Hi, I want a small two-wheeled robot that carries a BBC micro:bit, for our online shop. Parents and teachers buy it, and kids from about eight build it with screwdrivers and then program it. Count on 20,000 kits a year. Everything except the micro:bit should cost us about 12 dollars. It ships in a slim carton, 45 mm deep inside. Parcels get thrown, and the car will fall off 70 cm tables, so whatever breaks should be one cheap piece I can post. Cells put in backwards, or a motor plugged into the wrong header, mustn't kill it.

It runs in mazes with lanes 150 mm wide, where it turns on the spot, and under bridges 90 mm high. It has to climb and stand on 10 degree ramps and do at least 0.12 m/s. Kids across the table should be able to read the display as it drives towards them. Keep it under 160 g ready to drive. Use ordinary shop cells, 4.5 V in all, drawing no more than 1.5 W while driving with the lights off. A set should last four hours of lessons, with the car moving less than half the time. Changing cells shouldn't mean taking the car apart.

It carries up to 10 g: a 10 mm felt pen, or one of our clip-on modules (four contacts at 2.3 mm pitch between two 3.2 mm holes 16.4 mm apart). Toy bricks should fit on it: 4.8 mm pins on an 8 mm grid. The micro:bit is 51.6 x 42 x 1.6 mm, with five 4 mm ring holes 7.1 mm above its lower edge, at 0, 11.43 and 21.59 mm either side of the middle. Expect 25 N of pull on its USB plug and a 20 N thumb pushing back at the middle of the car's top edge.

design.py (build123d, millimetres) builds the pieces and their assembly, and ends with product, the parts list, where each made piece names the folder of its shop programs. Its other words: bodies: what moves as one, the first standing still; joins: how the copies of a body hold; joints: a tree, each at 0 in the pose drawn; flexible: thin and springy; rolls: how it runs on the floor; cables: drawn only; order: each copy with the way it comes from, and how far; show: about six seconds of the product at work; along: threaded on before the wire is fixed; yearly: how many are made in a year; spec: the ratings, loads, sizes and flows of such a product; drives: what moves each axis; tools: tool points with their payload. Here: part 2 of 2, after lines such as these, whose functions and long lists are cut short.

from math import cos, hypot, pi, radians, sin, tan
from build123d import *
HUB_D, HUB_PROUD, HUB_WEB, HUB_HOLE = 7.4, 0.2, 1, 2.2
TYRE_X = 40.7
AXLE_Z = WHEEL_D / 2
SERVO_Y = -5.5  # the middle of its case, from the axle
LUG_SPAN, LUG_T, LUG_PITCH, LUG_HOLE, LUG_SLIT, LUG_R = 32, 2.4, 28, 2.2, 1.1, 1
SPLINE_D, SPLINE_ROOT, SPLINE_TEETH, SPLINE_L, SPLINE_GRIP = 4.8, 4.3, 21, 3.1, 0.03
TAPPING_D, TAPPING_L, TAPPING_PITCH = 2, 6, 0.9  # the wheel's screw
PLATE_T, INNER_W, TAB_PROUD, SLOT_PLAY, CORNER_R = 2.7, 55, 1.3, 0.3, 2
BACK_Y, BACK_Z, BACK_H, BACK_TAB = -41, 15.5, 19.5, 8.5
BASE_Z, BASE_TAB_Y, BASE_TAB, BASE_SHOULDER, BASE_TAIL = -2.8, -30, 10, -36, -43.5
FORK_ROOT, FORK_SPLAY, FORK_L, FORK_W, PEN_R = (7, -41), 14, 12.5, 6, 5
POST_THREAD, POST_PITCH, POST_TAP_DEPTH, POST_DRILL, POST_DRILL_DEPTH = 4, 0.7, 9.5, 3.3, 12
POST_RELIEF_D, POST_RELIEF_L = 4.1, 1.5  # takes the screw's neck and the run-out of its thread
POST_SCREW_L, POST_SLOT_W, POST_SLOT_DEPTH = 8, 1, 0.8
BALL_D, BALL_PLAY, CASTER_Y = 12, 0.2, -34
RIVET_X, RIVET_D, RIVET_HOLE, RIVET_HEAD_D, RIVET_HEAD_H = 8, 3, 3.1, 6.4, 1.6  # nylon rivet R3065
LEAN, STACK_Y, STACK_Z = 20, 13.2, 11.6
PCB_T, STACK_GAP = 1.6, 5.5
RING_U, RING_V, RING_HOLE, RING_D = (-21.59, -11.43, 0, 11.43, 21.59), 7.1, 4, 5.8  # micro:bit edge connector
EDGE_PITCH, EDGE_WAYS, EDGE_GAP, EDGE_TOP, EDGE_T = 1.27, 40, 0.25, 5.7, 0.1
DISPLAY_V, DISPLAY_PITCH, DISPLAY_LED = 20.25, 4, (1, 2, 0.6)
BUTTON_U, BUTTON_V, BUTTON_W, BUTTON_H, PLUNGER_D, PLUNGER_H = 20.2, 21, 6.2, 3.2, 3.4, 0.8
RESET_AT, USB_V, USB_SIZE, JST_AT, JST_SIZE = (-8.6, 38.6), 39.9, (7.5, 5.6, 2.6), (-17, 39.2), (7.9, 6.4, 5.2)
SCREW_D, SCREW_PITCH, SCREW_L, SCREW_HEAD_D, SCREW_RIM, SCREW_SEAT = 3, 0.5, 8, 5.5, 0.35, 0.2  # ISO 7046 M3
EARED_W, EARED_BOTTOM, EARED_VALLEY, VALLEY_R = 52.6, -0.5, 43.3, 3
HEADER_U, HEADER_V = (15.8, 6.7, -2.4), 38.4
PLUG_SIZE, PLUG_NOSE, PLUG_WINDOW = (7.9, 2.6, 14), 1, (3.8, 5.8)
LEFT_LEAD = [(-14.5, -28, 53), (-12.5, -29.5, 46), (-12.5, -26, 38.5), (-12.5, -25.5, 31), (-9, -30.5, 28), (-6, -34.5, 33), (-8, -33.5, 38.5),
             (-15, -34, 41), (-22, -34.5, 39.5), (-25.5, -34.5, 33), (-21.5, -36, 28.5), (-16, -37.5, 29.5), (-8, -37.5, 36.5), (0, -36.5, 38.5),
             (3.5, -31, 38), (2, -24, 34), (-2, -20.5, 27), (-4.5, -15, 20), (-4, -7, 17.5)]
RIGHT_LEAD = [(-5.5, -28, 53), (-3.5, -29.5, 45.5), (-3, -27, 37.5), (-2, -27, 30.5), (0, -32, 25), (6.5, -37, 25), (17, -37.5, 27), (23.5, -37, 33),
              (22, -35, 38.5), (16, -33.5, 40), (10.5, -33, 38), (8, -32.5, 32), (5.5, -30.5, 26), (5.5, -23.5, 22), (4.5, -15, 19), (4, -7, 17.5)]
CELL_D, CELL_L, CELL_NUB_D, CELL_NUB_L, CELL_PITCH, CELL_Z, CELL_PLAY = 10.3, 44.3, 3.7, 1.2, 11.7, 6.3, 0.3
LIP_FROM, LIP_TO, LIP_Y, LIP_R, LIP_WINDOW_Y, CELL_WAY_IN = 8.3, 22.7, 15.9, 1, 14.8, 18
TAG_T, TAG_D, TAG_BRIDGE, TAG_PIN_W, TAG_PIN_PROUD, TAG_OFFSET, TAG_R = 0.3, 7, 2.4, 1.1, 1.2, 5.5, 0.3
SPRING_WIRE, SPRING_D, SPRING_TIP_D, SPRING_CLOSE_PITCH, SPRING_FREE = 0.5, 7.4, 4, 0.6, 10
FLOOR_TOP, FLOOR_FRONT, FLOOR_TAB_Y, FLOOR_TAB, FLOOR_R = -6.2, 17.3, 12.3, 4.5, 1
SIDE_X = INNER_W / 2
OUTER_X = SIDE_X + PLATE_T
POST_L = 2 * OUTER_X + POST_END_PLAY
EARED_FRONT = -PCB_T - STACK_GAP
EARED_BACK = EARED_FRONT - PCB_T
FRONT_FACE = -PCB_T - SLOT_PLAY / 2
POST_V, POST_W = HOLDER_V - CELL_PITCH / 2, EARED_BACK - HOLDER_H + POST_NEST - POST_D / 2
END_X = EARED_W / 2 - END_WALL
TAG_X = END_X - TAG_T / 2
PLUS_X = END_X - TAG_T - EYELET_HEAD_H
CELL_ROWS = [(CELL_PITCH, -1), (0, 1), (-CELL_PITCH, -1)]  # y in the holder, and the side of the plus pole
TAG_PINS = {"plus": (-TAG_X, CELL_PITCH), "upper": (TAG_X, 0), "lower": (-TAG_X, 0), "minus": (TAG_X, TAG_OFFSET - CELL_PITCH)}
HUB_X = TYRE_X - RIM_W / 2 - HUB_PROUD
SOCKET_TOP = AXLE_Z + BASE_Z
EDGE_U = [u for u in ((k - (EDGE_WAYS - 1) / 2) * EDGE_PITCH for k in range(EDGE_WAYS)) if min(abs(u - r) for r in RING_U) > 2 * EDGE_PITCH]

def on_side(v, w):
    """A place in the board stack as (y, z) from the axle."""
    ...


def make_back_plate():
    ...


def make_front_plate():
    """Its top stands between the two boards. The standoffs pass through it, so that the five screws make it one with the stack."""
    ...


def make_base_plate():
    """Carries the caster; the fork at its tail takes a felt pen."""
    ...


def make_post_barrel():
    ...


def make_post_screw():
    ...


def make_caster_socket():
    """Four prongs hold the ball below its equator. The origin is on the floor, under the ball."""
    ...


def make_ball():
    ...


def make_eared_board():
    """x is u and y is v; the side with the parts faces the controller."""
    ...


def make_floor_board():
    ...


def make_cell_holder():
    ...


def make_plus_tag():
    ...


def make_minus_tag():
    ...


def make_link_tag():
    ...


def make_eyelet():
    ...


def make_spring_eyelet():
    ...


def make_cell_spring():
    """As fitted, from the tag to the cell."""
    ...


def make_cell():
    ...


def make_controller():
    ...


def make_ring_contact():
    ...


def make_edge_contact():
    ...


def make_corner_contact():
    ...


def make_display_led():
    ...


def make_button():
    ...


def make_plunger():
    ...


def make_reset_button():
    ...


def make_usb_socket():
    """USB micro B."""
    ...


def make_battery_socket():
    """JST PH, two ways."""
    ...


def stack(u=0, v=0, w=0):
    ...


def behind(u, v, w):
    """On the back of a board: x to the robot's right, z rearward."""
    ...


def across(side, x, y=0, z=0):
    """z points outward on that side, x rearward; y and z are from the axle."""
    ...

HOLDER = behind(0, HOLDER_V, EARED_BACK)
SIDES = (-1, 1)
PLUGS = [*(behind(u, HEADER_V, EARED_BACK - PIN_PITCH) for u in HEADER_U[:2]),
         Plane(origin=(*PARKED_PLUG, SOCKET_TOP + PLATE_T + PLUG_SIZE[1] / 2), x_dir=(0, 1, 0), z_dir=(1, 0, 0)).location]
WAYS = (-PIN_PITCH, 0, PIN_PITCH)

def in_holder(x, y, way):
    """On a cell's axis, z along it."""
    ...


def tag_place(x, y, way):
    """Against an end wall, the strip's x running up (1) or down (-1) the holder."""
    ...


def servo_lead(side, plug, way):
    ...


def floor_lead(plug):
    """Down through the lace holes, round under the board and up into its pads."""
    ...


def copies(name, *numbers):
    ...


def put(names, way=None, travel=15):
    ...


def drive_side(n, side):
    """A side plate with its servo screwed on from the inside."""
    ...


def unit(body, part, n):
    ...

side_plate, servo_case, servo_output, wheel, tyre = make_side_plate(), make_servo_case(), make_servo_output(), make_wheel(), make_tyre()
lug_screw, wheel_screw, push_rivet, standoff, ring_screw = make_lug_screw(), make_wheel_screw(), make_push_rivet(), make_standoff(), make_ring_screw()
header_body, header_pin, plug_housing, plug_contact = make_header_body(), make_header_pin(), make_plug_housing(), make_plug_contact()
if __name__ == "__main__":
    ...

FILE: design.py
    link_tag, eyelet, spring_eyelet, cell_spring, cell = make_link_tag(), make_eyelet(), make_spring_eyelet(), make_cell_spring(), make_cell()
    ring_contact, narrow_contact, corner_contact = make_ring_contact(), make_edge_contact(), make_corner_contact()
    display_led, button, plunger = make_display_led(), make_button(), make_plunger()
    assembly = Compound(children=[
        *[Plane.YZ.location * Pos(0, AXLE_Z, x) * side_plate for x in (-OUTER_X, SIDE_X)],  # Side plate
        stack(w=FRONT_FACE - PLATE_T) * make_front_plate(),  # Front plate-1
        Location((0, BACK_Y + PLATE_T / 2, AXLE_Z + BACK_Z), (90, 0, 0)) * make_back_plate(),  # Back plate-1
        Pos(0, 0, SOCKET_TOP) * make_base_plate(),  # Base plate-1
        Location((0, 0, AXLE_Z + FLOOR_TOP), (0, 180, 0)) * make_floor_board(),  # Floor board-1
        across(-1, POST_L / 2, *on_side(POST_V, POST_W)) * make_post_barrel(),  # Post barrel-1
        across(1, POST_L / 2, *on_side(POST_V, POST_W)) * make_post_screw(),  # Post screw-1
        Pos(0, CASTER_Y, 0) * make_caster_socket(),  # Caster socket-1
        Pos(0, CASTER_Y, BALL_D / 2) * make_ball(),  # Ball-1
        *[Pos(s * RIVET_X, CASTER_Y, SOCKET_TOP + PLATE_T) * push_rivet for s in SIDES],  # Push rivet
        *[across(s, SIDE_X) * servo_case for s in SIDES],  # Servo case
        *[across(s, SIDE_X) * servo_output for s in SIDES],  # Servo output
        *[across(s, SIDE_X - LUG_T, SERVO_Y + e * LUG_PITCH / 2) * Rot(180, 0, 0) * lug_screw for s in SIDES for e in SIDES],  # Lug screw
        *[across(s, TYRE_X) * wheel for s in SIDES],  # Wheel
        *[across(s, TYRE_X) * tyre for s in SIDES],  # Tyre
        *[across(s, HUB_X + SPLINE_L + HUB_WEB) * wheel_screw for s in SIDES],  # Wheel screw
        stack(w=EARED_BACK) * make_eared_board(),  # Eared board-1
        *[stack(u, RING_V, EARED_FRONT) * standoff for u in RING_U],  # Standoff
        *[behind(u, HEADER_V, EARED_BACK) * header_body for u in HEADER_U],  # Header body
        *[behind(u, HEADER_V, EARED_BACK) * Pos(x, 0, 0) * header_pin for u in HEADER_U for x in WAYS],  # Header pin
        *[place * plug_housing for place in PLUGS],  # Plug housing
        *[place * Pos(x, 0, PLUG_NOSE) * plug_contact for place in PLUGS for x in WAYS],  # Plug contact
        HOLDER * make_cell_holder(),  # Cell holder-1
        tag_place(-TAG_X, CELL_PITCH, 1) * make_plus_tag(),  # Plus tag-1
        tag_place(TAG_X, -CELL_PITCH, 1) * make_minus_tag(),  # Minus tag-1
        *[tag_place(*TAG_PINS[name], way) * link_tag for name, way in (("upper", 1), ("lower", -1))],  # Link tag
        *[in_holder(s * (END_X - TAG_T), y, -s) * eyelet for y, s in CELL_ROWS],  # Eyelet
        *[in_holder(-s * (END_X - TAG_T - SPRING_WIRE), y, s) * spring_eyelet for y, s in CELL_ROWS],  # Spring eyelet
        *[in_holder(-s * (END_X - TAG_T), y, s) * cell_spring for y, s in CELL_ROWS],  # Cell spring
        in_holder(CELL_L - PLUS_X, CELL_PITCH, -1) * cell,  # Blue cell-1
        *[in_holder(s * (PLUS_X - CELL_L), y, s) * cell for y, s in CELL_ROWS[1:]],  # Red cell
        stack() * make_controller(),  # Controller-1
        *[stack(u, RING_V) * ring_contact for u in RING_U],  # Ring contact
        *[stack(u, 0, EDGE_T / 2) * narrow_contact for u in EDGE_U[1:-1]],  # Edge contact
        *[stack(s * EDGE_U[-1], 0, EDGE_T / 2) * Rot(0, 90 - s * 90, 0) * corner_contact for s in SIDES],  # Corner contact
        *[stack(i * DISPLAY_PITCH, DISPLAY_V + j * DISPLAY_PITCH) * display_led for i in range(-2, 3) for j in range(-2, 3)],  # Display LED
        *[stack(s * BUTTON_U, BUTTON_V) * button for s in SIDES],  # Button
        *[stack(s * BUTTON_U, BUTTON_V, BUTTON_H) * plunger for s in SIDES],  # Plunger
        behind(*RESET_AT, -PCB_T) * make_reset_button(),  # Reset button-1
        behind(0, USB_V, -PCB_T) * make_usb_socket(),  # USB socket-1
        behind(*JST_AT, -PCB_T) * make_battery_socket(),  # Battery socket-1
        *[stack(u, RING_V, EDGE_T + SCREW_RIM + (SCREW_HEAD_D - RING_HOLE) / 2 - SCREW_SEAT) * ring_screw for u in RING_U],  # Ring screw
    ])

FROSTED = "frosted clear"
BIT = "BBC micro:bit V1 controller board 3.3 V 30 mA"
SERVO = "continuous-rotation micro servo 9 g, 3 V 0.4 A, 200:1 gearbox"
BUTTON = "tactile switch 6 x 6 of the controller, 12 V 50 mA"
CELL_BOX = f"battery holder 3 x AAA in series, 4.5 V, with solder pins and riveted conical springs of {SPRING_FREE} free length"
HEADER, PLUG = "pin header 1 x 3, 2.54 mm, 3 A", "servo plug, 3 ways, 2.54 mm, 3 A"
OUT, BACK, UP_BOARD = (0, cos(radians(LEAN)), sin(radians(LEAN))), (0, -cos(radians(LEAN)), -sin(radians(LEAN))), (0, -sin(radians(LEAN)), cos(radians(LEAN)))
LEFT, RIGHT = (-1, 0, 0), (1, 0, 0)
FIVE = range(1, 6)
BIT_EDGE = copies("Edge contact", *range(1, len(EDGE_U) - 1))
BIT_FOIL = [*copies("Ring contact", *FIVE), *copies("Corner contact", 1, 2), *BIT_EDGE]
BIT_LEDS = copies("Display LED", *range(1, 26))
BIT_BACK = ["Reset button-1", "USB socket-1", "Battery socket-1"]
TAGS = ["Plus tag-1", "Minus tag-1", "Link tag-1", "Link tag-2"]
HOLDER_UNIT = ["Cell holder-1", *TAGS, *(copy for name in ("Eyelet", "Spring eyelet", "Cell spring") for copy in copies(name, 1, 2, 3))]
OVER_DIVIDER = [Vector(BACK).rotate(Axis.X, way * CELL_WAY_IN) for way in (1, -1)]
product = {
    "name": "Ring:bit Car V2",
    "yearly": 20000,
    "pieces": {
        "Side plate": {"folder": "side_plate", "material": "PETG", "finish": FROSTED},
        "Front plate": {"folder": "front_plate", "material": "PETG", "finish": FROSTED},
        "Back plate": {"folder": "back_plate", "material": "PETG", "finish": FROSTED},
        "Base plate": {"folder": "base_plate", "material": "PETG", "finish": FROSTED},
        "Floor board": {"folder": "floor_board", "material": "FR4", "finish": "white plastic"},
        "Eared board": {"folder": "eared_board", "material": "FR4", "finish": "white plastic"},
        "Post barrel": {"folder": "post_barrel", "material": "cold-heading steel C10C", "finish": "nickel",
                        "threads": [{"male": False, "d": POST_THREAD, "pitch": POST_PITCH, "from": [0, 0, POST_RELIEF_L - POST_L], "to": [0, 0, POST_TAP_DEPTH - POST_L]}]},
        "Post screw": {"folder": "post_screw", "material": "cold-heading steel C10C", "finish": "nickel",
                       "threads": [{"male": True, "d": POST_THREAD, "pitch": POST_PITCH, "from": [0, 0, -POST_PITCH], "to": [0, 0, -POST_SCREW_L]}]},
        "Caster socket": {"folder": "caster_socket", "material": "acetal (POM)", "finish": "white plastic"},
        "Wheel": {"folder": "wheel", "material": "PC", "finish": FROSTED},
        "Tyre": {"folder": "tyre", "material": "silicone", "finish": "#dfe5e8 plastic"},
        "Standoff": {"folder": "standoff", "material": "brass C360", "finish": "tin"},
        "Cell holder": {"bought": CELL_BOX, "material": "ABS", "finish": "black plastic", "grams": 5},
        "Plus tag": {"bought": CELL_BOX, "material": "brass C260", "finish": "nickel", "grams": 0.1},
        "Minus tag": {"bought": CELL_BOX, "material": "brass C260", "finish": "nickel", "grams": 0.12},
        "Link tag": {"bought": CELL_BOX, "material": "brass C260", "finish": "nickel", "grams": 0.21},
        "Eyelet": {"bought": CELL_BOX, "material": "brass C260", "finish": "nickel", "grams": 0.24},
        "Spring eyelet": {"bought": CELL_BOX, "material": "brass C260", "finish": "nickel", "grams": 0.25},
        "Cell spring": {"bought": CELL_BOX, "material": "spring steel", "finish": "nickel", "grams": 0.14, "flexible": True},
        "Ball": {"bought": "BALL 12"},
        "Push rivet": {"bought": "nylon push rivet R3065, 3 x 6.5", "material": "PA6", "finish": "white plastic", "grams": 0.1},
        "Servo case": {"bought": SERVO, "finish": "#1238b8 plastic", "grams": 8.6},
        "Servo output": {"bought": SERVO, "finish": "white plastic", "material": "acetal (POM)", "grams": 0.4},
        "Lug screw": {"bought": "ISO7045 M2x6", "finish": "nickel"},
        "Wheel screw": {"bought": "thread-forming pan head screw for plastics 2 x 6, blunt", "material": "steel", "finish": "nickel", "grams": 0.2,
                        "threads": [{"male": True, "d": TAPPING_D, "pitch": -TAPPING_PITCH, "from": [0, 0, 0], "to": [0, 0, -TAPPING_L]}]},
        "Ring screw": {"bought": "ISO 7046 countersunk screw M3 x 8", "material": "steel", "finish": "nickel", "grams": 0.45,
                       "threads": [{"male": True, "d": SCREW_D, "pitch": SCREW_PITCH, "from": [0, 0, -2], "to": [0, 0, -SCREW_L]}]},
        "Header body": {"bought": HEADER, "finish": "black plastic", "grams": 0.07},
        "Header pin": {"bought": HEADER, "material": "brass", "finish": "tin", "grams": 0.04},
        "Plug housing": {"bought": PLUG, "finish": "black plastic", "grams": 0.2},
        "Plug contact": {"bought": PLUG, "material": "brass", "finish": "tin", "grams": 0.05},
        # Three alkaline cells in series.
        "Blue cell": {"bought": "CELL AAA", "finish": "#1088e0 paint", "grams": 11},
        "Red cell": {"bought": "CELL AAA", "finish": "#b02c10 paint", "grams": 11},
        "Controller": {"bought": BIT, "material": "FR4", "finish": "black plastic", "grams": 7},
        "Ring contact": {"bought": BIT, "finish": "gold", "grams": 0.02},
        "Edge contact": {"bought": BIT, "finish": "gold", "grams": 0.005},
        "Corner contact": {"bought": BIT, "finish": "gold", "grams": 0.005},
        "Display LED": {"bought": BIT, "finish": "#e8e0c8 plastic", "grams": 0.003},
        "Button": {"bought": BUTTON, "finish": "#7a625c plastic", "grams": 0.23},
        "Plunger": {"bought": BUTTON, "finish": "black plastic", "grams": 0.02},
        "Reset button": {"bought": BIT, "finish": "#7a625c plastic", "grams": 0.25},
        "USB socket": {"bought": BIT, "finish": "nickel", "grams": 0.3},
        "Battery socket": {"bought": BIT, "finish": "#efe6d2 plastic", "grams": 0.3},
    },
    "bodies": {
        "chassis": ["Base plate-1"],
        "left wheel": ["Servo output-1", "Wheel-1", "Tyre-1", "Wheel screw-1"],
        "right wheel": ["Servo output-2", "Wheel-2", "Tyre-2", "Wheel screw-2"],
        "ball": ["Ball-1"],
    },
    "joins": [
        *[[f"Tyre-{n}", f"Wheel-{n}", "press"] for n in (1, 2)],
        *[[f"Wheel-{n}", f"Servo output-{n}", "press"] for n in (1, 2)],  # a push fit: the teeth carry the torque and the screw holds it on
        *[[f"Push rivet-{n}", name, "snap"] for n in (1, 2) for name in ("Base plate-1", "Caster socket-1")],
        ["Ball-1", "Caster socket-1", "snap"],
        *[[name, "Controller-1", "glue"] for name in BIT_FOIL],
        *[[name, "Controller-1", "solder"] for name in (*BIT_LEDS, *copies("Button", 1, 2), *BIT_BACK)],
        *[[name, "Eared board-1", "solder"] for name in (*copies("Standoff", *FIVE), *copies("Header pin", *range(1, 10)), *TAGS)],
        *[[name, "Cell holder-1", "snap"] for name in ("Blue cell-1", "Red cell-2")],
        *[[f"Plug contact-{n}", f"Header pin-{n}", "press"] for n in range(1, 7)],  # a sprung leaf in each contact, pulled off by hand
    ],
    "joints": [
        {"name": "left wheel", "type": "hinge", "on": "chassis", "moves": "left wheel", "at": [-TYRE_X, 0, AXLE_Z], "axis": [1, 0, 0]},
        {"name": "right wheel", "type": "hinge", "on": "chassis", "moves": "right wheel", "at": [TYRE_X, 0, AXLE_Z], "axis": [1, 0, 0]},
        {"name": "caster", "type": "ball", "on": "chassis", "moves": "ball", "at": [0, CASTER_Y, BALL_D / 2], "axis": [1, 0, 0], "range": [-180, 180]},
    ],
    # 80 rpm gives 0.14 m/s. Speeding up a 10 degree slope with the pen asks 0.004 N m of each wheel.
    "drives": [{"joint": joint, "by": [f"Servo case-{n}", f"Servo output-{n}"], "rated": 0.03, "peak": 0.09, "speed": 480}
               for n, joint in ((1, "left wheel"), (2, "right wheel"))],
    "rolls": {"along": [0, 1, 0], "wheels": [["left wheel", "Tyre-1"], ["right wheel", "Tyre-2"], ["caster.turn", "Ball-1"]]},
    "tools": [{"on": "Base plate-1", "at": [0, BASE_TAIL - PEN_R, SOCKET_TOP + PLATE_T / 2], "payload_kg": 0.01}],
    # VBAT: three LR03 cells, 4.5 V, through the tags to the eared board's 1.1 A fuse, its polarity guard and a transistor that the slide switch works.
    # 3V3: the eared board's 1 A switching regulator, which stays fully on once the cells sink towards 3.3 V, to the ears' LEDs, the middle pins of all three headers alike, and through a diode to the 3V standoff
    # (controller, 3.15 V, 30 mA), so that no module's signal passes the controller's limit of 3.45 V. A USB lead powers the controller alone.
    # Servos, colour LEDs and modules are all rated from 3 V, which the rail keeps down to 1.09 V a cell at the full 0.45 A.
    # Left servo: P0 on header 0. Right servo: P1 on header 1. Each has its own H-bridge and takes 0.15 A running, 0.4 A stalled.
    # Floor board: dead until its plug goes on header 2; then P2 and up to 120 mA reach its two colour LEDs, or a module's contacts.
    # There are no brakes, encoders or stop button: the slide switch at the eared board's right edge cuts the drives.
    "cables": [
        *servo_lead(-1, PLUGS[0], LEFT_LEAD),
        *servo_lead(1, PLUGS[1], RIGHT_LEAD),
        *floor_lead(PLUGS[2]),
    ],
    "order": [
        {"group": "controller", "steps": [
            put(["Controller-1", *copies("Ring contact", *FIVE), *copies("Corner contact", 1, 2), *BIT_EDGE[::2]]), put(BIT_EDGE[1::2], OUT),
            put(BIT_LEDS, OUT), *[put([f"Button-{n}", f"Plunger-{n}"], OUT) for n in (1, 2)], put(BIT_BACK, BACK)]},
        {"group": "stack", "steps": [
            put(["Eared board-1"]), put(copies("Standoff", *FIVE), OUT),
            *[put(unit("Header body", "Header pin", n), BACK) for n in (1, 2, 3)],
            put(HOLDER_UNIT, BACK, 20), *[put([name], way) for name, way in zip(("Blue cell-1", "Red cell-2"), OVER_DIVIDER)], put(["Red cell-1"], BACK),
            put(["Front plate-1"], OUT), put(["@controller"], OUT), put(copies("Ring screw", *FIVE), OUT)]},
        {"group": "caster", "steps": [put(["Caster socket-1"]), put(["Ball-1"], (0, 0, -1))]},
        {"group": "tail", "steps": [put(["Base plate-1"]), put(copies("Push rivet", 1, 2), (0, 0, 1))]},
        {"group": "right side", "steps": drive_side(2, 1)},
        *[{"group": f"wheel {n}", "steps": [put([f"Wheel-{n}"]), put([f"Tyre-{n}"], way)]} for n, way in ((1, LEFT), (2, RIGHT))],
        # The left side lies flat on the barrel's head, and the cross plates stand on their shoulders. One hand steadies the stack by its ears
        # while the other lays the right side over the barrel and the tapered tabs; the screw follows at once. Only then is the heavy caster pressed on to its rivets.
        *drive_side(1, -1), put(["Post barrel-1"], LEFT, 65),
        put(["Floor board-1"], RIGHT, 40), put(["Back plate-1"], RIGHT), put(["@tail"], RIGHT), put(["@stack"], RIGHT, 65),
        put(["@right side"], RIGHT, 30), put(["Post screw-1"], RIGHT),
        put(["@caster"], (0, 0, -1)), put(unit("Plug housing", "Plug contact", 3), (0, 0, 1), 40),
        put(["@wheel 1"], LEFT), put(["@wheel 2"], RIGHT), put(["Wheel screw-1"], LEFT), put(["Wheel screw-2"], RIGHT),
        *[put(unit("Plug housing", "Plug contact", n), BACK, 10) for n in (1, 2)],
    ],
    "show": [
        {"light": True, "seconds": 0.5},
        {"move": {"roll": 160}, "seconds": 1.8},
        {"move": {"roll": -80}, "seconds": 2.6},
        {"move": {"roll": 0}, "seconds": 1.1},
    ],
    # The loads are the pull on a micro-B plug and a thumb pushing the ears back.
    "spec": {"grams": 145, "volts": 4.5, "watts": 1.28, "run_hours": 4,
             "loads": [{"on": "USB socket-1", "newtons": 25, "way": list(UP_BOARD)},
                       {"on": "Eared board-1", "newtons": 20, "way": list(BACK), "at": list(stack(0, EARED_VALLEY, EARED_FRONT).position)}]},
}
